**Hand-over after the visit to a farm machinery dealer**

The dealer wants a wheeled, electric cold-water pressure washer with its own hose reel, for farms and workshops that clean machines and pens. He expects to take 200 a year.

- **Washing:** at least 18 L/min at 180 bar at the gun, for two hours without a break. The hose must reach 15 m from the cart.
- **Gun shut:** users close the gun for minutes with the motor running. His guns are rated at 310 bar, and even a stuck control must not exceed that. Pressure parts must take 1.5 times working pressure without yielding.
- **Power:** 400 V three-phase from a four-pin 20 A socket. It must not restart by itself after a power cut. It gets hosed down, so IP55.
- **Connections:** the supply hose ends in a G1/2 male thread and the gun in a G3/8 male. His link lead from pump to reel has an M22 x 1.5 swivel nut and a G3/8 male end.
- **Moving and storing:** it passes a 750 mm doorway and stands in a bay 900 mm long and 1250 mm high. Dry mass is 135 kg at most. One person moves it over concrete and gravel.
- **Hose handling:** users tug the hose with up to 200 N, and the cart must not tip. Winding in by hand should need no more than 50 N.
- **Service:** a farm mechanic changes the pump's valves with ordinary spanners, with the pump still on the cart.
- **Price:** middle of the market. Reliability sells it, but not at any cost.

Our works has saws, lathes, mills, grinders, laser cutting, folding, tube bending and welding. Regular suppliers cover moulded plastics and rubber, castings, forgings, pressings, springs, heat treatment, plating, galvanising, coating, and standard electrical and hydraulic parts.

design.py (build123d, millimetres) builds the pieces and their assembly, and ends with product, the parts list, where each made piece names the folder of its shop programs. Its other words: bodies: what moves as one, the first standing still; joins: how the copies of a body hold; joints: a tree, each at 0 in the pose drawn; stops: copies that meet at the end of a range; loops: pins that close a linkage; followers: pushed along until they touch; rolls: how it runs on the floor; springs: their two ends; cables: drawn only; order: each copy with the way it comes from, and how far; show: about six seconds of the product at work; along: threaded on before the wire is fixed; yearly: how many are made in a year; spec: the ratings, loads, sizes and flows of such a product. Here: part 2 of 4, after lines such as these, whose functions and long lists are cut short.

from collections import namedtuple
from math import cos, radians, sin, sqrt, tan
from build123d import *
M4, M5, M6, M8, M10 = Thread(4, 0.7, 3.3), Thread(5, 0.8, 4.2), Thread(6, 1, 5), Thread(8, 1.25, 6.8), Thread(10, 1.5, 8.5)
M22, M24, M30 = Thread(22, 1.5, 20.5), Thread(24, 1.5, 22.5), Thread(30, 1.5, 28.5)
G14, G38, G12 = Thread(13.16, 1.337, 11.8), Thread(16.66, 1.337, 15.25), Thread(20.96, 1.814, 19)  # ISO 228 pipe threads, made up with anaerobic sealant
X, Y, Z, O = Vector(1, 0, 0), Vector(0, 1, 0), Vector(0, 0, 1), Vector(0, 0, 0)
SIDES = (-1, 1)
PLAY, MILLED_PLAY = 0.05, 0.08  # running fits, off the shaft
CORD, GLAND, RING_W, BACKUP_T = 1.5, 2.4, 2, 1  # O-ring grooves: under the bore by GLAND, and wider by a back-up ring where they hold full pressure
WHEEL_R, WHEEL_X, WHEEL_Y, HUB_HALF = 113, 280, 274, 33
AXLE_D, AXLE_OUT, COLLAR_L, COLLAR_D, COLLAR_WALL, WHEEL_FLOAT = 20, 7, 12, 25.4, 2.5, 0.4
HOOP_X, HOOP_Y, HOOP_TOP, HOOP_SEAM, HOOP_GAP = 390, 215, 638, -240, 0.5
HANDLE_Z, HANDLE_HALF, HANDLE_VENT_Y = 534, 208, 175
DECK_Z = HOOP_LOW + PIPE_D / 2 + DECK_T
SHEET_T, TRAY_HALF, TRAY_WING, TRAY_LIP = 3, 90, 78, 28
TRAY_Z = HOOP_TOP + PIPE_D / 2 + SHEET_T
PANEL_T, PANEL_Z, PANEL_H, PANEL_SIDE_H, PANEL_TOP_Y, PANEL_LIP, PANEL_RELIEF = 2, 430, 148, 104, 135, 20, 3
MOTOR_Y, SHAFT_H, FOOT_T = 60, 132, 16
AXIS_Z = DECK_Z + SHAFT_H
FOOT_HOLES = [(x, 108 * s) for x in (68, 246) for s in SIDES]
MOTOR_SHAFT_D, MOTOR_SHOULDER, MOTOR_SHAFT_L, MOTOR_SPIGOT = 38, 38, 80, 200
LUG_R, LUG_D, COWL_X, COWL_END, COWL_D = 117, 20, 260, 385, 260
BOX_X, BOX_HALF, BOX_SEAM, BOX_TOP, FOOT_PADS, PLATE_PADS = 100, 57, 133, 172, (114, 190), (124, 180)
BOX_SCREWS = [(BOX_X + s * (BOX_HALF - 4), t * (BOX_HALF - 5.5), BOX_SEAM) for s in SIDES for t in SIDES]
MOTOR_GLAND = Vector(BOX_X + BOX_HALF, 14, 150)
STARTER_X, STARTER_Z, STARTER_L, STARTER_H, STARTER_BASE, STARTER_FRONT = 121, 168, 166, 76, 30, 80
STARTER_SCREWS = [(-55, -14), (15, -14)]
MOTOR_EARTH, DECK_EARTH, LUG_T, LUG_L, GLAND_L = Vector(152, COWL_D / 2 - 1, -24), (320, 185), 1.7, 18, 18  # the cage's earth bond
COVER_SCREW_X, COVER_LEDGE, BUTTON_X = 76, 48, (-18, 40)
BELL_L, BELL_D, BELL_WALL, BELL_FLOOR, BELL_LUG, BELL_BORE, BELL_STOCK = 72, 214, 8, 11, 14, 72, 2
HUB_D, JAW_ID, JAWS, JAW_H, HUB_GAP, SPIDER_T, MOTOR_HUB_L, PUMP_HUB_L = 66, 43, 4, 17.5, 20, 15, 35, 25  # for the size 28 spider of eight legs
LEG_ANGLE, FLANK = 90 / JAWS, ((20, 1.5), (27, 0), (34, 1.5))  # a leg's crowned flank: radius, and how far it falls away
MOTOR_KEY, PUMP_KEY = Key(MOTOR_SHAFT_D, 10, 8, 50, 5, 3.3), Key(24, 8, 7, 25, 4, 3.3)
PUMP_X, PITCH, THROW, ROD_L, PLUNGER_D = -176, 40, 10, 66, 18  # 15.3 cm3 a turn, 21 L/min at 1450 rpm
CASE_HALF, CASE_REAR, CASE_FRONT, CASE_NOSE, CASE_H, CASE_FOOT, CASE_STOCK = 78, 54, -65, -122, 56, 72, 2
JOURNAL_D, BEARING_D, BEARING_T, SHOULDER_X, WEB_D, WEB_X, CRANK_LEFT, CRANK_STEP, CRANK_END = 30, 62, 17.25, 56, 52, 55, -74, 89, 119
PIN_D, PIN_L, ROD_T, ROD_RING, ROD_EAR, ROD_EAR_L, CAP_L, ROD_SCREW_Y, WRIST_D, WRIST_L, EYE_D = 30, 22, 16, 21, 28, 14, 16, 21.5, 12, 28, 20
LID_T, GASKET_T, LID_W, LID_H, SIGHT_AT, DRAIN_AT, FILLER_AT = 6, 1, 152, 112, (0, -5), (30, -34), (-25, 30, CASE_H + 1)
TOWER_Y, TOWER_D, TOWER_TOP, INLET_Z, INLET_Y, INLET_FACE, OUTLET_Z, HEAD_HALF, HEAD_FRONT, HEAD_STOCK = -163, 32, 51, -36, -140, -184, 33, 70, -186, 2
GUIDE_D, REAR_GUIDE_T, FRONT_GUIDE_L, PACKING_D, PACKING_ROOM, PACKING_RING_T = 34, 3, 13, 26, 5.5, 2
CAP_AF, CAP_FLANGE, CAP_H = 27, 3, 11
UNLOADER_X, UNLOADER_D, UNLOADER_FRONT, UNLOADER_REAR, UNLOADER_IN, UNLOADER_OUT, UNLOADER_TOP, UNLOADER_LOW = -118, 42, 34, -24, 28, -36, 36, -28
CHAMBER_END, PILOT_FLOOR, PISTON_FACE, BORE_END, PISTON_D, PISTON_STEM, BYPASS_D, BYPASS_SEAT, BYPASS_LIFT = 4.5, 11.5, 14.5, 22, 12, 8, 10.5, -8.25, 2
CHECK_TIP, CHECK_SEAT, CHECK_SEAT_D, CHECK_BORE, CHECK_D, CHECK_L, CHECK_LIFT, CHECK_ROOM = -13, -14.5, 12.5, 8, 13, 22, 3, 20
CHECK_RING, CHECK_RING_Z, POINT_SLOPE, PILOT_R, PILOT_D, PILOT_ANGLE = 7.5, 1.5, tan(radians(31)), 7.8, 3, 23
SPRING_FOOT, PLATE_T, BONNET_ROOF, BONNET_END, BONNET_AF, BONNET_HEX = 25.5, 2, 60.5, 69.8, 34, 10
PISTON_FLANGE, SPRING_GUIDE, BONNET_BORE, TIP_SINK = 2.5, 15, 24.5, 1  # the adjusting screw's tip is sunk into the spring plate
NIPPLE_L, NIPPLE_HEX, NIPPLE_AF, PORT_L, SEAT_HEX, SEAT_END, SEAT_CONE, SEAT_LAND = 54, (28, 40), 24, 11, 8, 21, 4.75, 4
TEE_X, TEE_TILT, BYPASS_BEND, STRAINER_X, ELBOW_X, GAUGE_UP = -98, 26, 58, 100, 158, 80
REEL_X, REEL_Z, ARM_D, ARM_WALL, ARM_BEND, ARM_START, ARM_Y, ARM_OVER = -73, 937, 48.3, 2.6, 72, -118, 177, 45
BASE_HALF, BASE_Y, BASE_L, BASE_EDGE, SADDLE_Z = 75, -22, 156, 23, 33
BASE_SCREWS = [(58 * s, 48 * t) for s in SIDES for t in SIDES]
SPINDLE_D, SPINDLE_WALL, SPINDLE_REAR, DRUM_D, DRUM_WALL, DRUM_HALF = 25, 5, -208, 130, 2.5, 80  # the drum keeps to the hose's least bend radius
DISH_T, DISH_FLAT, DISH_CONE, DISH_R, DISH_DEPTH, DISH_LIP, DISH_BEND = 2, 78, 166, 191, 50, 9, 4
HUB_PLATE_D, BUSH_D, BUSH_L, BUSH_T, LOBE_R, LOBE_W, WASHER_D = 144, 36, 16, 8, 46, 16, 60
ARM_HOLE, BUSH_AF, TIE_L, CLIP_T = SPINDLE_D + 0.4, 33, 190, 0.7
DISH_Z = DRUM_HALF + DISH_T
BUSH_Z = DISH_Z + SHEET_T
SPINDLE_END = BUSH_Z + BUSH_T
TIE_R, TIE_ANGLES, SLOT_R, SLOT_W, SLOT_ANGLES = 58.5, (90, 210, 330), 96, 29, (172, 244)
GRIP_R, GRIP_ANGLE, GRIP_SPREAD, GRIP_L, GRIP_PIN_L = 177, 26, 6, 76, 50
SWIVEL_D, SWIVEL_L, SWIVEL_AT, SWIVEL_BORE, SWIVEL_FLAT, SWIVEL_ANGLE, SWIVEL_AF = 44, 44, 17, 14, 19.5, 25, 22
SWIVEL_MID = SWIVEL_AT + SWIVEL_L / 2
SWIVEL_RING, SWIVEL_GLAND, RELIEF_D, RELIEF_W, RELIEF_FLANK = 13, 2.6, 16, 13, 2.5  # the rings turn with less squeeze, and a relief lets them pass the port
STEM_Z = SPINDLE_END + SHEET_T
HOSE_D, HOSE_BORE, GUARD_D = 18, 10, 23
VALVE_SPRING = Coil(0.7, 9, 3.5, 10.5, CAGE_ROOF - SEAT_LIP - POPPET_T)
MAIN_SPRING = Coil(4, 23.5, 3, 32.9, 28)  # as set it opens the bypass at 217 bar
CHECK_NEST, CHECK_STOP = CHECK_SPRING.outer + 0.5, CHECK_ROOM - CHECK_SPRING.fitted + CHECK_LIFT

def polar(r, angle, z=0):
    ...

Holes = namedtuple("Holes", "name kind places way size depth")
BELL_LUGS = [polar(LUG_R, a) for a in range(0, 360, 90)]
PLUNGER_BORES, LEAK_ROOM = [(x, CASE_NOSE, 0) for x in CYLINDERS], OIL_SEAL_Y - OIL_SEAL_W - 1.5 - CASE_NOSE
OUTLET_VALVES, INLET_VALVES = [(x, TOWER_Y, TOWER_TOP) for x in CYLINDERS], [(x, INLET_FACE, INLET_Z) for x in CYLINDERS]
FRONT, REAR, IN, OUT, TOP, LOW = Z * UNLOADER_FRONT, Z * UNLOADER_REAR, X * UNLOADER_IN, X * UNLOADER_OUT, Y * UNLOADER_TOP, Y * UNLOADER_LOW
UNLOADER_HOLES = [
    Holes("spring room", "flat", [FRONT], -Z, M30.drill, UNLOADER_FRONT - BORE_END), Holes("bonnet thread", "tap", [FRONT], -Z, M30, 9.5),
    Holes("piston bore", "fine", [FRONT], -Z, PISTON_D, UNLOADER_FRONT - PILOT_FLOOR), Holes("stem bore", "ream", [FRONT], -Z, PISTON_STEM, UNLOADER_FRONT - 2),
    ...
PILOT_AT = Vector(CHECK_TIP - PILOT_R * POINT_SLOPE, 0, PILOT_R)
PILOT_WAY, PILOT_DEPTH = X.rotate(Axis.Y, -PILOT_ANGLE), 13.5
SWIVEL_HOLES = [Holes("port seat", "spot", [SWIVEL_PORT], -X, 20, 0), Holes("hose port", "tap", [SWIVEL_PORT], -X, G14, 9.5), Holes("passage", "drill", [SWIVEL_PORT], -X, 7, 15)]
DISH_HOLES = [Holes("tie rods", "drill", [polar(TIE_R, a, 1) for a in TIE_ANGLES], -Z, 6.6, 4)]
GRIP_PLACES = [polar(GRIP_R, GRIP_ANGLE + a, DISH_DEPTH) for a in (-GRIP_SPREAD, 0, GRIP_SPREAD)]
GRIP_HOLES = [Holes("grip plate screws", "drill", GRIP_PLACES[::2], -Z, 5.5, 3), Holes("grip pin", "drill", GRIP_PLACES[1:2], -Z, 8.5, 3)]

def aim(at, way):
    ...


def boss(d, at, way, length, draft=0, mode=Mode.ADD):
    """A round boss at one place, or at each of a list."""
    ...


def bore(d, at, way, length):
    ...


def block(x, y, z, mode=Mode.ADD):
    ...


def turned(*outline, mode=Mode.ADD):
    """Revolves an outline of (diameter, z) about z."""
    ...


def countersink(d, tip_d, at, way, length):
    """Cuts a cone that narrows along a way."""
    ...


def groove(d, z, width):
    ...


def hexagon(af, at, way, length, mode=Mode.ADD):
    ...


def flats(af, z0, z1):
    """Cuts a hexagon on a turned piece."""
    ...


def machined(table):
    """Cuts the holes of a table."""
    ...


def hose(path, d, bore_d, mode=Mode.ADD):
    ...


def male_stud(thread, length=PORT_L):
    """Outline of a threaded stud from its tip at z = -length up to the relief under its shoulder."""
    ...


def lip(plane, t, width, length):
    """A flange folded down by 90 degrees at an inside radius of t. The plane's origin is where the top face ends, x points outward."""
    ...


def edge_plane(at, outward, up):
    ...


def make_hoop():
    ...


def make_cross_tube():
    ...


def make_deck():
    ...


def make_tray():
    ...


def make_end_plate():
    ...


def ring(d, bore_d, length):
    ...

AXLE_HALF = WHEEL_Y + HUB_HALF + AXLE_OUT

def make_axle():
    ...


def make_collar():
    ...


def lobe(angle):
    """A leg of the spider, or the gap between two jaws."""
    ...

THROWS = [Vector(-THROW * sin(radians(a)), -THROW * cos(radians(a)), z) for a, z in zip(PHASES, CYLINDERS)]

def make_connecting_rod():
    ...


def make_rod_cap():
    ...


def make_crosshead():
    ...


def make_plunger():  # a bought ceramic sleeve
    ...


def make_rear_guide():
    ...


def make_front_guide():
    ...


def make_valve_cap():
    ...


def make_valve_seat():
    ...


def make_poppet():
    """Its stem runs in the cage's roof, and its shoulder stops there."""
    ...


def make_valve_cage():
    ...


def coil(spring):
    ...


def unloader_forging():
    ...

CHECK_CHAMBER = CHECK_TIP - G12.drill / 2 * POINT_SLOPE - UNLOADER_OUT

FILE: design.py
def make_unloader_body():
    with BuildPart() as body:
        add(unloader_forging())
        block((UNLOADER_OUT, UNLOADER_IN), (UNLOADER_LOW, UNLOADER_TOP), (UNLOADER_REAR, UNLOADER_FRONT), Mode.INTERSECT)
        machined(UNLOADER_HOLES)
        bore(G12.drill, OUT, X, CHECK_CHAMBER)
        countersink(G12.drill, 0, OUT + X * CHECK_CHAMBER, X, G12.drill / 2 * POINT_SLOPE)
        countersink(CHECK_SEAT_D + 1, CHECK_BORE, X * (CHECK_SEAT - (CHECK_SEAT_D + 1 - CHECK_BORE) / 2), X, (CHECK_SEAT_D + 1 - CHECK_BORE) / 2)
        bore(PILOT_D, PILOT_AT - PILOT_WAY, PILOT_WAY, PILOT_DEPTH + 1)  # brings the trapped hose pressure under the piston
    return body.part


CONE_TOP, PISTON_TIP, STEM_GROOVE, PISTON_GROOVE = CHAMBER_END - BYPASS_LIFT, -5, CHAMBER_END + 0.8, PISTON_FACE + 1.3

CONE_TIP, CONE_TAP, CONE_AF, PISTON_AF, HEX_L = BYPASS_SEAT - 1.25, 9, 6, 13, 5  # the hexagons are for tightening the cone on its stem


def make_unloader_piston():
    stem, d = PISTON_STEM - PLAY, PISTON_D - PLAY
    with BuildPart() as piston:
        turned((0, PISTON_TIP), (4.6, PISTON_TIP), (M6.d, PISTON_TIP + 0.7), (M6.d, CONE_TOP - 1.5), (4.6, CONE_TOP - 1.5), (4.6, CONE_TOP), (stem, CONE_TOP), (stem, PISTON_FACE), (d, PISTON_FACE),
               (d, SPRING_FOOT - PISTON_FLANGE), (MAIN_SPRING.outer, SPRING_FOOT - PISTON_FLANGE), (MAIN_SPRING.outer, SPRING_FOOT), (SPRING_GUIDE, SPRING_FOOT), (SPRING_GUIDE, SPRING_FOOT + HEX_L), (0, SPRING_FOOT + HEX_L))
        flats(PISTON_AF, SPRING_FOOT, SPRING_FOOT + HEX_L)
        for z, bore_d in ((STEM_GROOVE, PISTON_STEM), (PISTON_GROOVE, PISTON_D)):
            groove(bore_d - GLAND, z, RING_W + BACKUP_T)
    return piston.part


CONE_FACE = [(13, BYPASS_SEAT + (13 - BYPASS_D) / 2), (8, CONE_TIP)]


def make_bypass_cone(stock=0):
    with BuildPart() as cone:
        turned((0, CONE_TOP), (10, CONE_TOP), (10, -5), (13, -5), (13, CONE_FACE[0][1] - stock), (8 + 2 * stock, CONE_TIP), (7, CONE_TIP), (7, CONE_TIP - HEX_L), (0, CONE_TIP - HEX_L))
        flats(CONE_AF, CONE_TIP - HEX_L, CONE_TIP)
        machined([Holes("stem, blind so that no water passes along the thread", "tap", [Z * CONE_TOP], -Z, M6, CONE_TAP)])
    return cone.part


SEAT_NOSE = UNLOADER_REAR - BYPASS_SEAT


def make_bypass_seat():  # its outer end is a G1/2 nipple with the 60 degree cone of ISO 8434-6, for the hose's swivel nut
    with BuildPart() as seat:
        nipple = [(d, SEAT_HEX - z) for d, z in male_stud(G12, SEAT_END - SEAT_HEX)[::-1]]
        turned((BYPASS_D, SEAT_NOSE), (16, SEAT_NOSE), (16, -PORT_L), *male_stud(G12), (24, 0), (27.5, 1), (27.5, SEAT_HEX - 1), (24, SEAT_HEX), *nipple,
               (16.5, SEAT_END), (11, SEAT_END - SEAT_CONE), (11, SEAT_NOSE + SEAT_LAND), (BYPASS_D, SEAT_NOSE + SEAT_LAND))
        flats(NIPPLE_AF, 0, SEAT_HEX)
    return seat.part


def make_bonnet():
    roof, end = BONNET_ROOF - UNLOADER_FRONT, BONNET_END - UNLOADER_FRONT
    with BuildPart() as bonnet:
        turned((BONNET_BORE, -8), *male_stud(M30, 8), (38, 0), (38, BONNET_HEX - 1.2), (BONNET_AF - 0.5, BONNET_HEX), (31, BONNET_HEX), (31, end - 4), (25, end), (M10.d, end), (M10.d, roof), (BONNET_BORE, roof))
        flats(BONNET_AF, 2, BONNET_HEX)
    return bonnet.part


def make_spring_plate():
    d = BONNET_BORE - 0.5
    with BuildPart() as plate:
        turned((0, -6), (SPRING_GUIDE, -6), (SPRING_GUIDE, 0), (d, 0), (d, PLATE_T), (M10.d + 0.5, PLATE_T), (M10.d + 0.5, -TIP_SINK), (0, -TIP_SINK))
    return plate.part


CHECK_FLOOR, CHECK_HOLES = 4.5, [Holes("side ports", "drill", [(5, 0, 8)], -X, 6, 11)]


def make_check_valve():
    """Its O-ring seals on the seat's cone, and the metal ahead of the ring bears the load. It is loose enough in the nipple to centre itself."""
    d, shoulder = CHECK_D - 0.3, CHECK_RING_Z + CORD
    with BuildPart() as valve:
        turned((0, 0), (CHECK_BORE - 2, 0), (CHECK_BORE + 1, CHECK_RING_Z), (CHECK_RING, CHECK_RING_Z), (CHECK_RING, shoulder), (11.6, shoulder), (11.6, CHECK_FLOOR), (10, CHECK_FLOOR),
               (10, 13), (d, 13), (d, CHECK_L), (CHECK_BORE, CHECK_L), (CHECK_BORE, CHECK_FLOOR), (0, CHECK_FLOOR))
        machined(CHECK_HOLES)
    return valve.part


def make_outlet_nipple():  # M22 x 1.5 pressure washer coupling
    low, high = NIPPLE_HEX
    with BuildPart() as nipple:
        turned((CHECK_D, -PORT_L), *male_stud(G12), (23.5, 0), (23.5, low), (27.5, low + 1.2), (27.5, high - 1.2), (23.5, high), (19.7, high), (19.7, high + 3), (M22.d, high + 3), (M22.d, NIPPLE_L - 1.3),
               (19.4, NIPPLE_L), (14, NIPPLE_L), (14, NIPPLE_L - 11), (CHECK_BORE, NIPPLE_L - 11), (CHECK_BORE, CHECK_ROOM), (CHECK_NEST, CHECK_ROOM), (CHECK_NEST, CHECK_STOP), (CHECK_D, CHECK_STOP))
        flats(NIPPLE_AF, low, high)
    return nipple.part


SOCKET_L = 24.5
SOCKET_HOLES = [Holes("socket", "flat", [Z * SOCKET_L], -Z, G12.drill, 16.5), Holes("socket", "tap", [Z * SOCKET_L], -Z, G12, 12.5)]


def make_inlet_coupling():  # G1/2 socket for the supply hose
    with BuildPart() as coupling:
        turned((13, -PORT_L), *male_stud(G12), (26.5, 0), (31, 1.3), (31, 12), (26.5, 13.3), (26.5, SOCKET_L - 0.5), (25.5, SOCKET_L), (13, SOCKET_L))
        machined(SOCKET_HOLES)
        flats(CAP_AF, 0, 13.3)
    return coupling.part


# Reel
ARM_LOW = TRAY_Z + SADDLE_Z


def make_reel_arm():
    with BuildPart() as arm:
        with BuildLine(Plane.YZ) as path:
            FilletPolyline((ARM_START, ARM_LOW), (ARM_Y, ARM_LOW), (ARM_Y, REEL_Z + ARM_OVER), radius=ARM_BEND)
        hose(path.wire(), ARM_D, ARM_D - 2 * ARM_WALL)
        bore(ARM_HOLE, (0, ARM_Y - ARM_D, REEL_Z), Y, 2 * ARM_D)
    return arm.part


def cheek_outline():
    """What stands above the bend at each end of the reel's base."""
    with BuildSketch() as cheek:
        Polygon((-BASE_HALF, 2 * SHEET_T), (BASE_HALF, 2 * SHEET_T), (BASE_HALF, BASE_EDGE), (30, SADDLE_Z), (-30, SADDLE_Z), (-BASE_HALF, BASE_EDGE), align=None)
        fillet(cheek.vertices().group_by(Axis.Y)[1], SHEET_T)
        with Locations((0, SADDLE_Z)):
            Circle(ARM_D / 2, mode=Mode.SUBTRACT)
    return cheek.sketch

def make_reel_base():
    with BuildPart() as base:
        with BuildSketch():
            Rectangle(2 * BASE_HALF, BASE_L - 4 * SHEET_T)
            with Locations(*BASE_SCREWS):
                Circle(4.5, mode=Mode.SUBTRACT)
        extrude(amount=SHEET_T)
        for s in SIDES:
            lip(edge_plane(Y * s * (BASE_L / 2 - 2 * SHEET_T), Y * s, -Z), SHEET_T, 2 * BASE_HALF, 2 * SHEET_T + 1)
            extrude(Plane.XZ.offset(s * (BASE_L - SHEET_T) / 2) * cheek_outline(), SHEET_T / 2, both=True)
    return base.part


SPINDLE_HOLES = [Holes("port", "tap", [Z * z], way, G38, 16.5) for z, way in ((SPINDLE_REAR, Z), (SPINDLE_END, -Z))]


def make_reel_axle():
    with BuildPart() as axle:
        boss(SPINDLE_D, Z * SPINDLE_REAR, Z, SPINDLE_END - SPINDLE_REAR)
        bore(SPINDLE_D - 2 * SPINDLE_WALL, Z * SPINDLE_REAR, Z, SPINDLE_END - SPINDLE_REAR)
        machined(SPINDLE_HOLES)
    return axle.part


def dish_line():
    """The flange's hollow face, from the middle to the rim."""
    return FilletPolyline((BUSH_D / 2 + 0.5, 0), (DISH_FLAT, 0), (DISH_CONE, DISH_DEPTH), (DISH_R - DISH_T, DISH_DEPTH), (DISH_R - DISH_T, DISH_DEPTH + DISH_LIP), radius=DISH_BEND, mode=Mode.PRIVATE)


def make_rear_flange():
    with BuildPart() as flange:
        with BuildSketch(Plane.XZ):
            with BuildLine():
                add(dish_line())
                offset(amount=DISH_T, side=Side.RIGHT)
            make_face()
        revolve(axis=Axis.Z)
        machined(DISH_HOLES)
    return flange.part


def hose_slot(width=SLOT_W):
    with BuildSketch() as slot:
        SlotArc(Edge.make_circle(SLOT_R, start_angle=SLOT_ANGLES[0], end_angle=SLOT_ANGLES[1]), width)
    return slot.sketch

def make_front_flange():
    with BuildPart() as flange:
        add(make_rear_flange())
        extrude(hose_slot(), DISH_DEPTH, both=True, mode=Mode.SUBTRACT)
        machined(GRIP_HOLES)
    return flange.part


def make_drum():
    return ring(DRUM_D, DRUM_D - 2 * DRUM_WALL, 2 * DRUM_HALF)


def bush_seat(over=0):
    """Two flats turn the bush with its plate; the drag spring keeps it seated."""
    with BuildSketch() as seat:
        Circle((BUSH_D + over) / 2)
        Rectangle(2 * BUSH_D, BUSH_AF + over, mode=Mode.INTERSECT)
    return seat.sketch


def make_hub_plate():
    with BuildPart() as plate:
        with BuildSketch():
            Circle(HUB_PLATE_D / 2)
            add(bush_seat(), mode=Mode.SUBTRACT)
            with Locations(*[polar(TIE_R, a) for a in TIE_ANGLES]):
                Circle(3.3, mode=Mode.SUBTRACT)
            with Locations(polar(39, TIE_ANGLES[2])):
                Circle(5, mode=Mode.SUBTRACT)
            with Locations(Rot(0, 0, 60) * Pos(55, 0)):
                RectangleRounded(12, 18, 1.5, mode=Mode.SUBTRACT)
        extrude(amount=SHEET_T)
    return plate.part


def bush_outline():
    with BuildSketch() as outline:
        Circle(WASHER_D / 2 - 2)
        with PolarLocations(LOBE_R / 2, 3, 30):
            RectangleRounded(LOBE_R, LOBE_W, 5)
        fillet([v for v in outline.vertices() if Vector(v).length < WASHER_D / 2], 9)
    return outline.sketch


def make_bush():
    with BuildPart() as bush:
        extrude(bush_outline(), BUSH_T)
        extrude(bush_seat(0.1), -BUSH_L)
        bore(SPINDLE_D + 0.5, Z * BUSH_T, -Z, BUSH_T + BUSH_L)
    return bush.part


def make_thrust_washer():
    return ring(WASHER_D, 17, SHEET_T)


CLIP_Z = SWIVEL_AT + SWIVEL_L + 0.2
STEM_HOLES = [Holes("water port", "drill", [(SWIVEL_BORE / 2, 0, SWIVEL_MID)], -X, 5, SWIVEL_BORE + 1)]


def make_swivel_stem():
    d, end = SWIVEL_BORE - PLAY, CLIP_Z + 4
    with BuildPart() as stem:
        turned((7, -14), *male_stud(G38, 14), (21.5, 0), (25.2, 1), (25.2, SWIVEL_AT - 4), (21.5, SWIVEL_AT - 3), (21.5, SWIVEL_AT - 0.2), (d, SWIVEL_AT - 0.2), (d, end - 1), (d - 1, end),
               (0, end), (0, SWIVEL_MID + 3), (7, SWIVEL_MID + 3))
        flats(SWIVEL_AF, 0, SWIVEL_AT - 3)
        for s in SIDES:
            groove(SWIVEL_BORE - SWIVEL_GLAND, SWIVEL_MID + s * (SWIVEL_RING + BACKUP_T / 2) - (RING_W + BACKUP_T) / 2, RING_W + BACKUP_T)
        groove(11, SWIVEL_MID - 5, 10)
        groove(13.4, CLIP_Z, 1.3)  # DIN 471 circlip
        machined(STEM_HOLES)
    return stem.part


def make_swivel_housing():
    with BuildPart() as housing:
        turned((SWIVEL_BORE + 1.2, 0), (SWIVEL_D - 3, 0), (SWIVEL_D, 1.5), (SWIVEL_D, SWIVEL_L - 1.5), (SWIVEL_D - 3, SWIVEL_L), (SWIVEL_BORE, SWIVEL_L), (SWIVEL_BORE, 1.5))
        relief = [(0, RELIEF_W / 2 + RELIEF_FLANK), (SWIVEL_BORE, RELIEF_W / 2 + RELIEF_FLANK), (RELIEF_D, RELIEF_W / 2)]
        turned(*[(d, SWIVEL_L / 2 + s * z) for s in SIDES for d, z in relief[::-s]], mode=Mode.SUBTRACT)
        machined(SWIVEL_HOLES)
    return housing.part


def make_grip_plate():
    with BuildPart() as plate:
        with BuildSketch():
            SlotArc(Edge.make_circle(GRIP_R, start_angle=GRIP_ANGLE - GRIP_SPREAD, end_angle=GRIP_ANGLE + GRIP_SPREAD), 15)
            for place, d in zip(GRIP_PLACES, (5.5, 8.2, 5.5)):
                with Locations((place.X, place.Y)):
                    Circle(d / 2, mode=Mode.SUBTRACT)
        extrude(amount=SHEET_T)
    return plate.part


def make_grip():
    floor = GRIP_PIN_L - 0.6
    with BuildPart() as grip:
        turned((10.6, 0), (18, 0), (19, 8), (27, 26), (30, 45), (31, GRIP_L), (26, GRIP_L), (25, floor), (10.6, floor))
        with Locations((0, 0, (floor + GRIP_L - 1) / 2)):
            with PolarLocations(11.5, 6):
                Box(4, 1.6, GRIP_L - 1 - floor)
    return grip.part


# Bought parts, modelled simply
def screw(thread, length, head_d, head_h, socket):
    with BuildPart() as piece:
        turned((0, -length), (thread.d, -length), (thread.d, 0), (head_d, 0), (head_d, 0.9 * head_h), (head_d - 0.2 * head_h, head_h), (0, head_h))
        hexagon(socket, Z * head_h, -Z, 0.55 * head_h, Mode.SUBTRACT)
    return piece.part


def cap_screw(thread, length):  # ISO 4762
    return screw(thread, length, *{M4: (7, 4, 3), M5: (8.5, 5, 4), M6: (10, 6, 5), M8: (13, 8, 6)}[thread])


def hex_bolt(thread, length, af, head_h, passage=0):
    with BuildPart() as piece:
        turned((0, -length), (thread.d, -length), (thread.d, 0), (1.15 * af, 0), (1.15 * af, 0.85 * head_h), (0.95 * af, head_h), (0, head_h))
        flats(af, 0, head_h)
        if passage:
            bore(passage, Z * head_h, -Z, length + head_h)
    return piece.part


def make_burst_plug():
    """The safety device on the pump's side of the check valve. Its disc blows out toward the deck."""
    with BuildPart() as plug:
        add(hex_bolt(G14, 8, 17, 7, passage=5))
        boss(6, O, Z, 1)  # the disc
    return plug.part


def nut(thread, af, height, collar=0):
    with BuildPart() as piece:
        hexagon(af, O, Z, height)
        boss(af - 1, O, Z, height + collar)
        bore(thread.d, O, Z, height + collar)
    return piece.part


def set_screw(length):  # ISO 4026 M8
    with BuildPart() as piece:
        boss(M8.d, O, -Z, length)
        hexagon(4, O, -Z, 4, Mode.SUBTRACT)
    return piece.part


def o_ring(bore_d, cord):
    return Part() + Torus((bore_d + cord) / 2, cord / 2)


def backup_ring(bore_d, gland=GLAND):
    return ring(bore_d - 0.02, bore_d - gland, BACKUP_T)


def revolved(*outline):
    with BuildPart() as piece:
        turned(*outline)
    return piece.part


def lip_seal(d, outer, width):
    """Drawn free, its lips squeezed by rod and bore. Its open side faces +z."""
    return revolved((d + 0.4, 0), (outer, 0), (outer + 0.4, 0.7 * width), (outer + 0.4, width), (0.8 * outer + 0.2 * d, width), ((d + outer) / 2, 0.55 * width),
                    (0.2 * outer + 0.8 * d, width), (d - 0.8, width), (d - 0.8, 0.7 * width))


def parallel_key(key):
    with BuildPart() as piece:
        with BuildSketch(Plane.YZ.offset(key.shaft / 2 - key.sunk)):
            SlotOverall(key.length, key.w, rotation=90)
        extrude(amount=key.h)
    return piece.part


def make_spider():
    with BuildPart() as spider:
        with BuildSketch():
            with PolarLocations(0, 2 * JAWS, LEG_ANGLE):
                add(lobe(LEG_ANGLE))
            Circle(HUB_D / 2 - 0.5, mode=Mode.INTERSECT)
            Circle(JAW_ID / 2 - 0.5)
            Circle(15, mode=Mode.SUBTRACT)
        extrude(amount=SPIDER_T / 2, both=True)
        with PolarLocations(FLANK[1][0], JAWS, LEG_ANGLE):
            Cylinder(2, HUB_GAP - 1)  # soft spacer pips: they float 1 mm, and the hubs can close by 2.5 before a jaw touches
    return spider.part


def skin(rings):
    """A solid of ruled faces through a closed run of outlines."""
    return Solid(Shell([Face.make_surface_from_curves(a, b) for one, two in zip(rings, rings[1:] + rings[:1]) for a, b in zip(one, two)])).fix()


def tread_groove(z):
    corners = [[polar(r, 6 * k, z + 1.5 * (-1) ** k + w) for r, w in ((108, -1.4), (108, 1.4), (116, 1.4), (116, -1.4))] for k in range(60)]
    return skin([[Edge.make_line(c[i - 1], c[i]) for i in range(4)] for c in corners])


def make_tyre():
    notches = [Rot(0, 0, 7.5 * k) * Pos(WHEEL_R - 14, -1.75, 26 * s - 6) * Solid.make_box(18, 3.5, 12) for k in range(48) for s in SIDES]
    with BuildPart() as tyre:
        with BuildSketch(Plane.XZ):
            with BuildLine():
                for s in SIDES:
                    ThreePointArc((60, 24 * s), (80, 32.5 * s), (97, 30 * s))
                    Polyline((97, 30 * s), (WHEEL_R - 5, 21 * s), (WHEEL_R - 1.5, 14 * s), (WHEEL_R, 0))
                Polyline((60, -24), (51, -24), (51, 24), (60, 24))
            make_face()
        revolve(axis=Axis.Z)
        with Locations(*[(0, 0, 31.4 * s) for s in SIDES]):
            Torus(91, 1)  # kerb ribs
        add(notches + [tread_groove(z) for z in (-9.5, 0, 9.5)], clean=False, mode=Mode.SUBTRACT)
    return tyre.part


def make_wheel_hub():
    with BuildPart() as wheel:
        half = [(36, 30), (46, 30), (48, 4), (92, 4), (98, 28), (104, 30), (116, 30), (121, 27), (120, 24), (102, 24)]
        turned(*half, *[(d, -z) for d, z in half[::-1]])
        with PolarLocations(36.5, 8, 22.5):
            Box(27, 3, 46)
    return wheel.part


def make_motor_frame():
    length, tips, lugs = COWL_X + 12 - 30, COWL_D / 2 - 3, [(0, p.X, p.Y) for p in BELL_LUGS]
    with BuildPart() as frame:
        boss(BELL_D + 4, O, X, 30)
        boss(MOTOR_SPIGOT, O, -X, 4)
        boss(LUG_D, lugs, X, 28)
        with BuildSketch(Plane.YZ):
            Rectangle(2 * LUG_R, 14)
            Rectangle(14, 2 * LUG_R)
        extrude(amount=52)
        with BuildSketch(Plane.XY.offset(95)):
            with Locations((BOX_X, 0)):
                RectangleRounded(2 * BOX_HALF, 2 * BOX_HALF, 6)
        extrude(amount=BOX_TOP - 95)
        bore(11, BOX_SCREWS, Z, BOX_TOP)
        block((BOX_X - BOX_HALF - 2, BOX_X + BOX_HALF + 2), (2 - BOX_HALF, BOX_HALF + 2), (BOX_SEAM - 5, BOX_SEAM))
        boss(7, BOX_SCREWS, Z, 4)
        with BuildSketch(Plane.XY.offset(-SHAFT_H)):
            with Locations(*[(157, s * 105) for s in SIDES]):
                RectangleRounded(218, 50, 5)
        extrude(amount=FOOT_T)
        with BuildSketch(*[Plane.XZ.offset(s * 100) for s in SIDES]):
            Polygon((80, FOOT_T - SHAFT_H), (234, FOOT_T - SHAFT_H), (226, -62), (88, -62), align=None)
        extrude(amount=18, both=True)
        boss(22, MOTOR_EARTH, -Y, 2 * MOTOR_EARTH.Y)
        boss(24, MOTOR_GLAND, X, GLAND_L)
        block((COWL_X + 2, COWL_X + 22), (1.7 - COWL_D / 2, COWL_D / 2 - 1.7), (-7, 7))
        with Locations(*[(x, s * y, z) for s in SIDES for x in FOOT_PADS for y, z in ((104, 59), (72, 92), (104, -59))]):
            Box(28, 14, 20)  # pads for the feet in each of their positions
        with Locations(*[(x, s * 118, 34) for s in SIDES for x in PLATE_PADS]):
            Box(16, 10, 6)  # pads for the rating plate's rivets
        boss(6, [(x + dx, s * 118, -34) for s in SIDES for x in FOOT_PADS for dx in (-12, 12)], Z, 5)
        block((38, 66), (-LUG_R - 7, LUG_R + 7), (-9, 9))
        with BuildSketch(Plane.YZ.offset(30)):
            with GridLocations(1, 17, 1, 9):
                Rectangle(2 * tips, 3)
            with GridLocations(17, 1, 9, 1):
                Rectangle(3, 2 * tips)
            Circle(tips, mode=Mode.INTERSECT)
            Circle(104)
        extrude(amount=length)
        with Locations(*[(x, s * y, z) for s in SIDES for x, y, z in [(56, LUG_R + 2, 0)] + [(x, y, z) for x in FOOT_PADS for y, z in ((110, 59.5), (76, 101), (110, -55))]]):
            Box(14, 14, 13, mode=Mode.SUBTRACT)  # nut pockets
        for x, s in [(x, s) for x in FOOT_PADS for s in SIDES]:
            hexagon(10, (x, s * 102, -55), s * Y, 8)
        machined([Holes(name, "drill", places, way, d, depth) for name, places, way, d, depth in (
            ("feet", [(x, y, -SHAFT_H) for x, y in FOOT_HOLES], Z, 12, FOOT_T), ("recess", [-X * 4], X, 120, MOTOR_SHOULDER + 4), ("shaft", [O], X, 40.1, 200),
            ("lugs", lugs, X, M8.d, 26), ("starter", [(STARTER_X + x, -BOX_HALF, STARTER_Z + z) for x, z in STARTER_SCREWS], Y, M5.d, 12),
            *[("rivets", [(x + 3 * t, s * 124, 34) for x in PLATE_PADS for t in SIDES], -s * Y, 2.5, 6) for s in SIDES],
            *[("cowl", [(COWL_X + 12, s * COWL_D / 2, 0)], -s * Y, M5.d, 14) for s in SIDES], ("eye bolt", [MOTOR_EARTH - Y * 2 * MOTOR_EARTH.Y], Y, 9, 14), ("earth", [MOTOR_EARTH], -Y, M6.d, 17))])
    return frame.part


def make_fan_cowl():
    length = COWL_END - COWL_X
    with BuildPart() as cowl:
        turned((0, 0), (COWL_D, 0), (COWL_D, 72), (COWL_D - 56, length), (0, length))
        fillet(cowl.edges().filter_by(GeomType.CIRCLE).filter_by_position(Axis.Z, 1, length), 28)
        offset(amount=-1.5, openings=cowl.faces().sort_by(Axis.Z)[0])
        bore(5.5, (0, -COWL_D, 12), Y, 2 * COWL_D)
        with Locations(*[(x, y, length) for x in range(-70, 71, 14) for y in range(-70, 71, 14) if x * x + y * y < 76 ** 2]):
            Box(10, 10, 4, mode=Mode.SUBTRACT)  # air inlet
    return cowl.part


def make_motor_shaft():
    with BuildPart() as shaft:
        turned((0, -160), (40, -160), (40, 0), (MOTOR_SHAFT_D, 0), (MOTOR_SHAFT_D, MOTOR_SHAFT_L), (0, MOTOR_SHAFT_L))
        add(parallel_key(MOTOR_KEY).moved(Pos(0, 0, MOTOR_SHAFT_L - 3 - MOTOR_KEY.length / 2)), mode=Mode.SUBTRACT)
    return shaft.part


def make_starter_base():
    """Its back is z = 0; contactor and overload relay are not drawn."""
    with BuildPart() as base:
        with BuildSketch():
            RectangleRounded(STARTER_L, STARTER_H, 6)
        extrude(amount=STARTER_BASE)
        block((-70, 70), (-34, 34), (4, STARTER_BASE), Mode.SUBTRACT)
        bore(5.5, STARTER_SCREWS, Z, 4)
        bore(M4.d, [(s * COVER_SCREW_X, 0, STARTER_BASE) for s in SIDES], -Z, 14)
        bore(22, [(-STARTER_L / 2, s * 18, 15) for s in SIDES], X, 1)  # knock-outs
        boss(24, [(STARTER_L / 2, s * 18, 15) for s in SIDES], X, GLAND_L)  # cable glands
    return base.part


def make_starter_cover():
    with BuildPart() as cover:
        with BuildSketch(Plane.XZ):
            Polygon((-STARTER_L / 2, STARTER_BASE), (STARTER_L / 2, STARTER_BASE), (STARTER_L / 2, COVER_LEDGE), (70, COVER_LEDGE), (70, STARTER_FRONT), (0, STARTER_FRONT), (-4, STARTER_FRONT - 1), (-62, STARTER_FRONT - 1), (-70, COVER_LEDGE), (-STARTER_L / 2, COVER_LEDGE), align=None)
        extrude(amount=STARTER_H / 2, both=True)
        fillet(cover.edges().filter_by(Axis.Z).filter_by(lambda e: abs(e.center().X) > 80), 6)
        with BuildSketch(Plane.YZ):
            with Locations(*[(s * STARTER_H / 2, STARTER_FRONT) for s in SIDES]):
                RegularPolygon(4, 4)
        extrude(amount=STARTER_L / 2, both=True, mode=Mode.SUBTRACT)
        block((-58, 64), (-34, 34), (STARTER_BASE, STARTER_FRONT - 10), Mode.SUBTRACT)
        bore(4.5, [(s * COVER_SCREW_X, 0, STARTER_BASE) for s in SIDES], Z, 20)
        with BuildSketch(Plane.XY.offset(STARTER_FRONT)):
            with Locations(*[(x, -6) for x in BUTTON_X]):
                RectangleRounded(22.4, 22.4, 3)
            with Locations((BUTTON_X[1], 18)):
                RectangleRounded(12, 11, 2)
        extrude(amount=-6, mode=Mode.SUBTRACT)
    return cover.part


def button(w, h, r, height):
    with BuildPart() as piece:
        with BuildSketch():
            RectangleRounded(w, h, r)
        extrude(amount=height)
    return piece.part


def make_plug_ring():
    with BuildPart() as collar:
        turned((60, -12), (68, -12), (73, -6), (73, 12), (66, 12), (66, -4), (60, -4))
        with PolarLocations(36.5, 12):
            Box(3, 5, 20)
        turned((72, 1), (76, 1), (76, 4), (72, 4))
    return collar.part


PLUG_PINS = [polar(12, a, 6) for a in range(45, 360, 90)]


def make_plug_pins():
    with BuildPart() as pins:
        boss(36, Z * 4, Z, 2)
        boss(6, PLUG_PINS, Z, 24)
    return pins.part


def make_gauge_dial():
    with BuildPart() as dial:
        boss(57, O, Z, 1)
        bore(2, O, Z, 1)
        with BuildSketch(Plane.XY.offset(1)):
            with PolarLocations(25, 41, -45, 270, endpoint=True):
                Rectangle(3, 0.5)
            with PolarLocations(24, 9, -45, 270, endpoint=True):
                Rectangle(5, 1)
        extrude(amount=-0.4, mode=Mode.SUBTRACT)
    return dial.part


def make_gauge_pointer():
    with BuildPart() as pointer:
        with BuildSketch(Plane.XY.offset(2)):
            Polygon((24, -0.3), (24, 0.3), (-9, 2), (-9, -2), align=None)
            Circle(3)
        extrude(amount=0.6)
        boss(1.9, O, Z, 2)
    return pointer.part


GAUGE_FOOT = GAUGE_UP - UNLOADER_TOP


def make_gauge_case():
    with BuildPart() as case:
        turned((0, -12), (60, -12), (63, -10), (63, 10), (68, 10), (68, 15), (63, 18), (57, 18), (57, 17), (59, 17), (59, 15), (57, 15), (57, 10), (0, 10))
        block((-7, 7), (-GAUGE_FOOT, -29), (-7, 7), Mode.SUBTRACT)
    return case.part


def make_gauge_stem():
    with BuildPart() as stem:
        block((-7, 7), (-GAUGE_FOOT, -29), (-7, 7))
        boss(G14.d, -Y * GAUGE_FOOT, -Y, PORT_L)
        bore(3, -Y * (GAUGE_FOOT + PORT_L), Y, 15)
    return stem.part


UNION_L = -UNLOADER_X - UNLOADER_IN - HEAD_HALF


def make_union():
    with BuildPart() as union:
        boss(G38.d, -Z * PORT_L, Z, UNION_L + 2 * PORT_L)
        boss(20, O, Z, UNION_L)
        hexagon(22, Z * 5, Z, UNION_L - 10)
        bore(10, -Z * PORT_L, Z, UNION_L + 2 * PORT_L)
    return union.part


TEE_HALF, TAIL_HEX, BARB_L = 20, 10, 22

def make_tee():
    """The thermal valve screws in at +z, the bypass hose at -z, the stud points to +x."""
    neck = -TEE_X - HEAD_HALF
    with BuildPart() as tee:
        Box(28, 28, 2 * TEE_HALF)
        chamfer(tee.edges().filter_by(Axis.X), 3)
        boss(24, O, X, neck)
        boss(G12.d, O, X, neck + PORT_L)
        bore(13, O, X, neck + PORT_L)
        bore(BYPASS_D, Z * TEE_HALF, -Z, 2 * TEE_HALF)
        for s in SIDES:
            bore(G38.d, Z * s * TEE_HALF, -s * Z, PORT_L + 1)
    return tee.part


def make_bypass_tail():
    with BuildPart() as tail:
        add(hex_bolt(G38, PORT_L, 19, TAIL_HEX - 3))
        boss(13.5, O, Z, TAIL_HEX + BARB_L)
        bore(BYPASS_D, -Z * PORT_L, Z, PORT_L + TAIL_HEX + BARB_L)
    return tail.part


def make_bypass_swivel():
    """Nut and tail as one; z = 0 is the end of the nipple that it seals on."""
    with BuildPart() as swivel:
        hexagon(27, -Z * 9, Z, 16)
        bore(G12.d, -Z * 9, Z, 10)
        turned((BYPASS_D, -4), (11.8, -4), (17.6, 1), (17.6, TAIL_HEX - 1), (13.5, TAIL_HEX - 1), (13.5, TAIL_HEX + BARB_L), (BYPASS_D, TAIL_HEX + BARB_L))
        bore(BYPASS_D, O, Z, TAIL_HEX)
    return swivel.part


def make_thermal_spout():
    with BuildPart() as spout:
        turned((0, 0), (18, 0), (18, 7), (10, 13), (0, 14))
        with Locations((0, 0, 7)):
            with PolarLocations(0, 2):
                Box(21, 2, 14)
            Box(2, 21, 14)
        boss(7, Z * 8, -Y, 24)
        bore(4, (0, -24, 8), Y, 20)
    return spout.part


STRAINER_WAY, STRAINER_PLUG_WAY, STRAINER_END = Vector(-0.2, -1, -0.25).normalized(), Vector(-0.2, -0.7, 1).normalized(), 36


def make_strainer():
    neck = STRAINER_X - HEAD_HALF
    with BuildPart() as body:
        boss(28, -X * neck, X, neck + STRAINER_END)
        hexagon(29, X * (STRAINER_END - 14), X, 14)
        boss(G12.d, -X * neck, -X, PORT_L)
        boss(38, -STRAINER_WAY * 8, STRAINER_WAY, 38)
        boss(20, O, STRAINER_PLUG_WAY, 26)
        bore(14, X * STRAINER_END, -X, neck + STRAINER_END + PORT_L)
        bore(G12.d, X * STRAINER_END, -X, PORT_L + 1)
        bore(G14.d, STRAINER_PLUG_WAY * 26, -STRAINER_PLUG_WAY, 9)
    return body.part


def make_strainer_cap():
    with BuildPart() as cap:
        turned((0, 0), (40, 0), (40, 4), (34, 5), (30, 17), (0, 17))
        with Locations((0, 0, 10)):
            with PolarLocations(16, 8):
                Box(5, 3, 12)
        hexagon(8, Z * 17, -Z, 6, Mode.SUBTRACT)
    return cap.part


ELBOW_L = 24

def make_elbow():
    neck = ELBOW_X - STRAINER_X - STRAINER_END
    with BuildPart() as elbow:
        Sphere(13.5)
        boss(24, O, -X, neck)
        boss(G12.d, O, -X, neck + PORT_L)
        boss(26, O, -Y, ELBOW_L)
        bore(14, X * 7, -X, neck + PORT_L + 7)
        bore(13, O, -Y, ELBOW_L)
        bore(G12.d, -Y * ELBOW_L, Y, PORT_L + 1)
    return elbow.part


def hose_ring(at, way, d, across=Z):
    return [Edge.make_circle(d / 2, Plane(at, x_dir=way.cross(across), z_dir=way))]


def piped(path, d, bore_d, count, start, end, across=Z):
    """A hose along a curve, with a straight length at each end."""
    stations = [(path @ (k / count), path % (k / count)) for k in range(count + 1)]
    stations = [(path @ 0 - (path % 0) * start, path % 0), *stations, (path @ 1 + (path % 1) * end, path % 1)]
    return Part() + skin([hose_ring(*s, d, across) for s in stations] + [hose_ring(*s, bore_d, across) for s in stations[::-1]])


HOSE_END_L, HOSE_TAIL = 62, 16
PORT_WAY = polar(1, SWIVEL_ANGLE)
PORT_AT = PORT_WAY * SWIVEL_FLAT + Z * (STEM_Z + SWIVEL_MID)
CLIP_AT = polar(92, TIE_ANGLES[1], 108)
LEAD_POINTS = [PORT_AT + PORT_WAY * HOSE_END_L, (109, 64, 143), (118, 111, 153), (94, 153, 155), (51, 170, 150), (13, 162, 146), (-30, 132, 134), (-75, 75, 122), (-92, -5, 111), CLIP_AT, polar(SLOT_R, 235, 90), polar(SLOT_R, 252, 64)]
LEAD_WAY = polar(1, 342, -0.9).normalized()


def lead():
    return Spline(*LEAD_POINTS, tangents=(PORT_WAY, LEAD_WAY), tangent_scalars=(1, 1), mode=Mode.PRIVATE).edge()


def make_hose_end():
    """Nipple, nut and ferrule; the shoulder is z = 0."""
    with BuildPart() as end:
        turned((7, -7.5), (G14.d, -7.5), (G14.d, 0), (17, 0), (17, 14), (20, 14), (20, 42), (GUARD_D, 42), (GUARD_D, HOSE_END_L), (HOSE_D, HOSE_END_L), (HOSE_D, HOSE_END_L - HOSE_TAIL), (7, HOSE_END_L - HOSE_TAIL))
        for af, z, length in ((17.5, 4, 7), (22, 17, 13), (20.5, 34, 6)):
            hexagon(af, Z * z, Z, length)
        bore(7, O, Z, HOSE_END_L)
    return end.part


def make_hose_nut():
    """The gun's end of the hose."""
    with BuildPart() as end:
        hexagon(22, Z * 14, Z, 14)
        turned((HOSE_D - 0.2, -HOSE_TAIL), (22, -HOSE_TAIL), (21, 10), (21, 32), (0, 32), (0, 0), (HOSE_D - 0.2, 0))
        bore(8, O, Z, 32)
        bore(G38.d, Z * 32, -Z, 12)
    return end.part


COIL_R = DRUM_D / 2 + 64.5
TAIL_AT, FREE_WAY, FREE_L = polar(COIL_R, 76, 2), polar(1, 177), 118
FREE_END = TAIL_AT + FREE_WAY * FREE_L


def make_hose_lead():
    return piped(lead(), HOSE_D, HOSE_BORE, 48, HOSE_TAIL, 1)


def make_hose():  # one hose with the lead, open from end to end; its turns are drawn as solid rings
    inner = DRUM_D / 2
    with BuildPart() as wound:
        with BuildSketch(Plane.XZ):
            with Locations(*[(COIL_R, 17.6 * k) for k in range(-5, 6)]):
                Circle(HOSE_D / 2)
            Polygon((inner, -72), (inner + 30, -72), (COIL_R, -85), (COIL_R, 85), (inner + 45, 66), (inner, 66), align=None)
            Polygon((SLOT_R - 8, 58), (SLOT_R + 6, 58), (COIL_R + 4, -21), (COIL_R - 8, -21), align=None, mode=Mode.SUBTRACT)
        revolve(axis=Axis.Z)
        boss(HOSE_D - 0.2, TAIL_AT + FREE_WAY * 15, FREE_WAY, FREE_L - 15)
        bore(HOSE_BORE - 2, TAIL_AT, FREE_WAY, FREE_L)
        bore(HOSE_D, LEAD_POINTS[-1] + LEAD_WAY, -LEAD_WAY, 16)
        bore(HOSE_BORE - 2, LEAD_POINTS[-1], LEAD_WAY, 15)
    return wound.part


def make_hose_guard():
    path, turns = lead(), 38
    steps = [(k + t, d, 0.12) for k in range(turns) for t, d in ((0.14, GUARD_D - 2.5), (0.2, GUARD_D), (1.08, GUARD_D))] + [(k + 0.14, HOSE_D + 0.4, 0) for k in range(turns, -1, -1)]
    return Part() + skin([hose_ring(path @ (0.94 * k / turns), path % (0.94 * k / turns) + Z * lean, d) for k, d, lean in steps])


def make_cable_tie():
    path, along = lead(), 0.135
    with BuildPart() as tie:
        with Locations(Plane(path @ along, x_dir=(path % along).cross(Z), z_dir=path % along)):
            Cylinder(GUARD_D / 2 + 1, 3.6)
            with Locations((GUARD_D / 2 + 2, 0)):
                Box(5, 5, 5)
            Cylinder(GUARD_D / 2, 6, mode=Mode.SUBTRACT)
    return tie.part


def make_hose_clip():
    path, tie = lead(), polar(TIE_R, TIE_ANGLES[1], BUSH_Z)
    way = path.tangent_at(path.param_at_point(CLIP_AT))
    with BuildPart() as clip:
        boss(GUARD_D + 1.5, CLIP_AT - way * 5, way, 10)
        with Locations(Pos(tie) * Rot(0, 0, TIE_ANGLES[1])):
            with Locations((-6, -5, 0)):
                Box(18, 10, CLIP_T, align=Align.MIN)
            with Locations((11.7, 0, CLIP_T / 2 + 0.1)):
                with Locations(Rot(0, -42, 0)):
                    Box(23, 10, CLIP_T, align=(Align.MIN, Align.CENTER, Align.CENTER))
        bore(GUARD_D, CLIP_AT - way * 9, way, 18)
        bore(6.4, tie, Z, 1)
    return clip.part


def make_slot_trim():
    with BuildPart() as trim:
        rise = DISH_DEPTH / (DISH_CONE - DISH_FLAT)
        turned(*[(2 * r, (r - DISH_FLAT) * rise + z) for r, z in ((74, 4), (120, 3), (120, -5), (74, -4))])
        extrude(hose_slot(SLOT_W + 8) - hose_slot(SLOT_W - 2), DISH_DEPTH, both=True, mode=Mode.INTERSECT)
        add(make_front_flange(), mode=Mode.SUBTRACT)
    return trim.part


def make_earth_lug():
    with BuildPart() as lug:
        boss(10, O, Z, LUG_T)
        block((0, 11), (-3, 3), (0, LUG_T))
        boss(5.5, (10, 0, 2.75), X, LUG_L - 10)
        bore(6.4, O, Z, LUG_T)
    return lug.part


def make_circlip():
    with BuildPart() as clip:
        with BuildSketch():
            with Locations((0, 0.6)):
                Circle(8.6)
            with Locations((0, -8.2)):
                RectangleRounded(10, 4, 1.5)
            Circle(6.7, mode=Mode.SUBTRACT)
            Rectangle(1.5, 12, align=(Align.CENTER, Align.MAX), mode=Mode.SUBTRACT)
        extrude(amount=1)
    return clip.part


def make_grip_pin():  # ISO 7379
    with BuildPart() as pin:
        turned((0, -13), (M8.d, -13), (M8.d, 0), (10, 0), (10, GRIP_PIN_L), (16, GRIP_PIN_L), (16, GRIP_PIN_L + 7), (0, GRIP_PIN_L + 7))
        hexagon(5, Z * (GRIP_PIN_L + 7), -Z, 4, Mode.SUBTRACT)
    return pin.part


# Where the units stand
FACING = Rot(90, 0, 0)  # turns z toward the user
MOTOR = Pos(0, MOTOR_Y, AXIS_Z)
PUMP = MOTOR * Pos(PUMP_X, 0, 0)
CRANK, BELL = PUMP * Rot(0, 90, 0), MOTOR * Rot(0, -90, 0)
SHAFT = BELL * Pos(0, 0, -MOTOR_SHOULDER) * Rot(0, 0, 2 * LEG_ANGLE)
MOTOR_HUB, PUMP_HUB = SHAFT * Pos(0, 0, MOTOR_SHAFT_L), CRANK * Pos(0, 0, CRANK_STEP + PUMP_HUB_L)
STARTER = MOTOR * Pos(STARTER_X, -BOX_HALF, STARTER_Z) * FACING
PLUG = Plane((114, -10, AXIS_Z + STARTER_Z + STARTER_H / 2 + 38), x_dir=Z, z_dir=polar(1, 216)).location
LID = PUMP * Pos(0, CASE_REAR + GASKET_T + LID_T, 0) * FACING
UNLOADER = PUMP * Pos(UNLOADER_X, TOWER_Y, OUTLET_Z) * FACING
GAUGE, CHECK = UNLOADER * Pos(0, GAUGE_UP, 0), UNLOADER * aim(X * (CHECK_SEAT + 1), -X)
TEE = PUMP * Pos(TEE_X, INLET_Y, INLET_Z) * Rot(90 - TEE_TILT, 0, 0)
BYPASS_ENDS = [UNLOADER * aim(REAR - Z * SEAT_END, -Z), TEE * aim(-Z * TEE_HALF, -Z)]
STRAINER, ELBOW = (PUMP * Pos(x, INLET_Y, INLET_Z) for x in (STRAINER_X, ELBOW_X))
REEL = Pos(REEL_X, 0, REEL_Z) * FACING
REEL_SIDES = [REEL, REEL * Rot(0, 180, 0)]
GRIP = REEL * Pos(GRIP_PLACES[1] + Z * (DISH_Z + SHEET_T))
WHEELS = [Pos(s * WHEEL_X, t * WHEEL_Y, WHEEL_R) * Rot(-90 * t, 0, 0) for t in SIDES for s in SIDES]
CRANK_PINS = [(CRANK * Pos(pin)).position for pin in THROWS]
WRISTS = [Vector(p.X, p.Y - sqrt(ROD_L ** 2 - (p.Z - AXIS_Z) ** 2), AXIS_Z) for p in CRANK_PINS]
RODS = [Plane(p, x_dir=w - p, z_dir=X).location * Pos(0, 0, -ROD_T / 2) for p, w in zip(CRANK_PINS, WRISTS)]
CROSSHEADS = [Pos(w) * FACING for w in WRISTS]
GLANDS = [PUMP * Pos(p) * FACING for p in map(Vector, PLUNGER_BORES)]
VALVES = [PUMP * aim(p, -Y) for p in INLET_VALVES] + [PUMP * aim(p, Z) for p in OUTLET_VALVES]
BEARINGS = [PUMP * aim(s * X * (SHOULDER_X + BEARING_T), -s * X) for s in SIDES]
COVERS = [PUMP * Pos(s * CASE_HALF, 0, 0) * Rot(0, 90 * s, 0) for s in SIDES]
FEET = [Pos(x, y + MOTOR_Y, DECK_Z) for x, y in FOOT_HOLES]
EARTHS = [MOTOR * Pos(MOTOR_EARTH) * Rot(-90, 0, 0), Pos(*DECK_EARTH, DECK_Z) * Rot(0, 0, 180)]
BASE = Pos(REEL_X, BASE_Y, TRAY_Z)
FLIP = Rot(180, 0, 0)


def up(place, z):
    return place * Pos(0, 0, z)


def point(place, *at):
    return (place * Pos(*at)).position if at else place.position


def heading(place):
    return Plane(place).z_dir


def make_bypass_hose():
    """It runs straight off both ends, and turns back on the one circle that touches both lines."""
    (a, out), (b, back) = [(point(end, 0, 0, TAIL_HEX + BARB_L), heading(end)) for end in BYPASS_ENDS]
    drop = a.Z - b.Z - BYPASS_BEND * (1 + cos(radians(TEE_TILT)))
    middle = Vector(a.X, b.Y - drop / tan(radians(TEE_TILT)) + BYPASS_BEND * sin(radians(TEE_TILT)), a.Z - BYPASS_BEND)
    arc = [middle + (Z * BYPASS_BEND).rotate(Axis.X, -k * (180 + TEE_TILT) / 6) + X * (b.X - a.X) * max(0, k - 3) ** 2 / 22 for k in range(7)]
    loop = Spline(a, (a + arc[0]) / 2, *arc, b, tangents=(out, -back), tangent_scalars=(1, 1))
    return piped(loop.edge(), 20, 13.2, 40, BARB_L, BARB_L, X)


if __name__ == "__main__":
    hoop, axle, collar, cap, seat, poppet, cage = make_hoop(), make_axle(), make_collar(), make_valve_cap(), make_valve_seat(), make_poppet(), make_valve_cage()
    rod, rod_cap, crosshead, plunger, rear_guide, front_guide = make_connecting_rod(), make_rod_cap(), make_crosshead(), make_plunger(), make_rear_guide(), make_front_guide()
    tyre, wheel_hub, hub_plate, bush = make_tyre(), make_wheel_hub(), make_hub_plate(), make_bush()
    wheel_bearing = revolved((AXLE_D + PLAY, -HUB_HALF), (38, -HUB_HALF), (38, -30.1), (35.9, -30.1), (35.9, 30.1), (38, 30.1), (38, HUB_HALF), (AXLE_D + PLAY, HUB_HALF))  # both ball bearings as one sleeve that stays on the axle
    axle_cap = revolved((AXLE_D - 0.1, 0), (33, 0), (33, 1.5), (25, 3), (24, 10), (21, 11.5), (0, 11.5), (0, 10.5), (AXLE_D - 0.1, 10.5))  # its toothed washer as a tight bore
    tyre_valve = revolved((0, 0), (8, 0), (8, 10), (9, 10), (9, 20), (6, 23), (0, 23))
    cup = revolved((49.5, 0), (BEARING_D, 0), (BEARING_D, 14), (56.4, 14))
    cone = revolved((JOURNAL_D, 1.25), (45, 1.25), (50.1, 1.5), (56.3, 14), (44, 15), (44, BEARING_T), (JOURNAL_D, BEARING_T))
    tube_plug = revolved((0, 4), (ARM_D - 4, 4), (ARM_D, 2), (ARM_D, 0), (ARM_D - 2 * ARM_WALL + 0.1, 0), (ARM_D - 2 * ARM_WALL + 0.1, -14), (38, -14), (38, 0), (0, 0))  # its ribs as a tight shank
    packing, spring = lip_seal(PLUNGER_D, PACKING_D, 5), coil(VALVE_SPRING)
    m6_nut, m8_nut, m10_washer, plug14, plug38 = nut(M6, 10, 5.2, 1.8), nut(M8, 13, 6.8, 2.4), ring(20, 10.5, 2), hex_bolt(G14, 8, 17, 7), hex_bolt(G38, 10, 22, 8)
    assembly = Compound(children=[
        *[Pos(0, s * HOOP_Y, 0) * hoop for s in SIDES],  # Hoop
        Pos(-HOOP_X, 0, HANDLE_Z) * make_cross_tube(),  # Cross tube-1
        Pos(0, 0, DECK_Z) * make_deck(),  # Deck-1
        Pos(REEL_X, 0, TRAY_Z) * make_tray(),  # Tray-1
        Plane((HOOP_X + PANEL_T / 2, 0, PANEL_Z), x_dir=Y, z_dir=X).location * make_end_plate(),  # End plate-1
        *[aim((s * WHEEL_X, -AXLE_HALF, WHEEL_R), Y) * axle for s in SIDES],  # Axle
        *[up(w, -HUB_HALF - COLLAR_L) * collar for w in WHEELS],  # Collar
        *[w * tyre for w in WHEELS],  # Tyre
        *[w * wheel_hub for w in WHEELS],  # Wheel hub
        *[w * wheel_bearing for w in WHEELS],  # Wheel bearing
        *[w * Pos(polar(37, a, 4)) * tyre_valve for w, a in zip(WHEELS, (225, 0, 90, 180))],  # Tyre valve
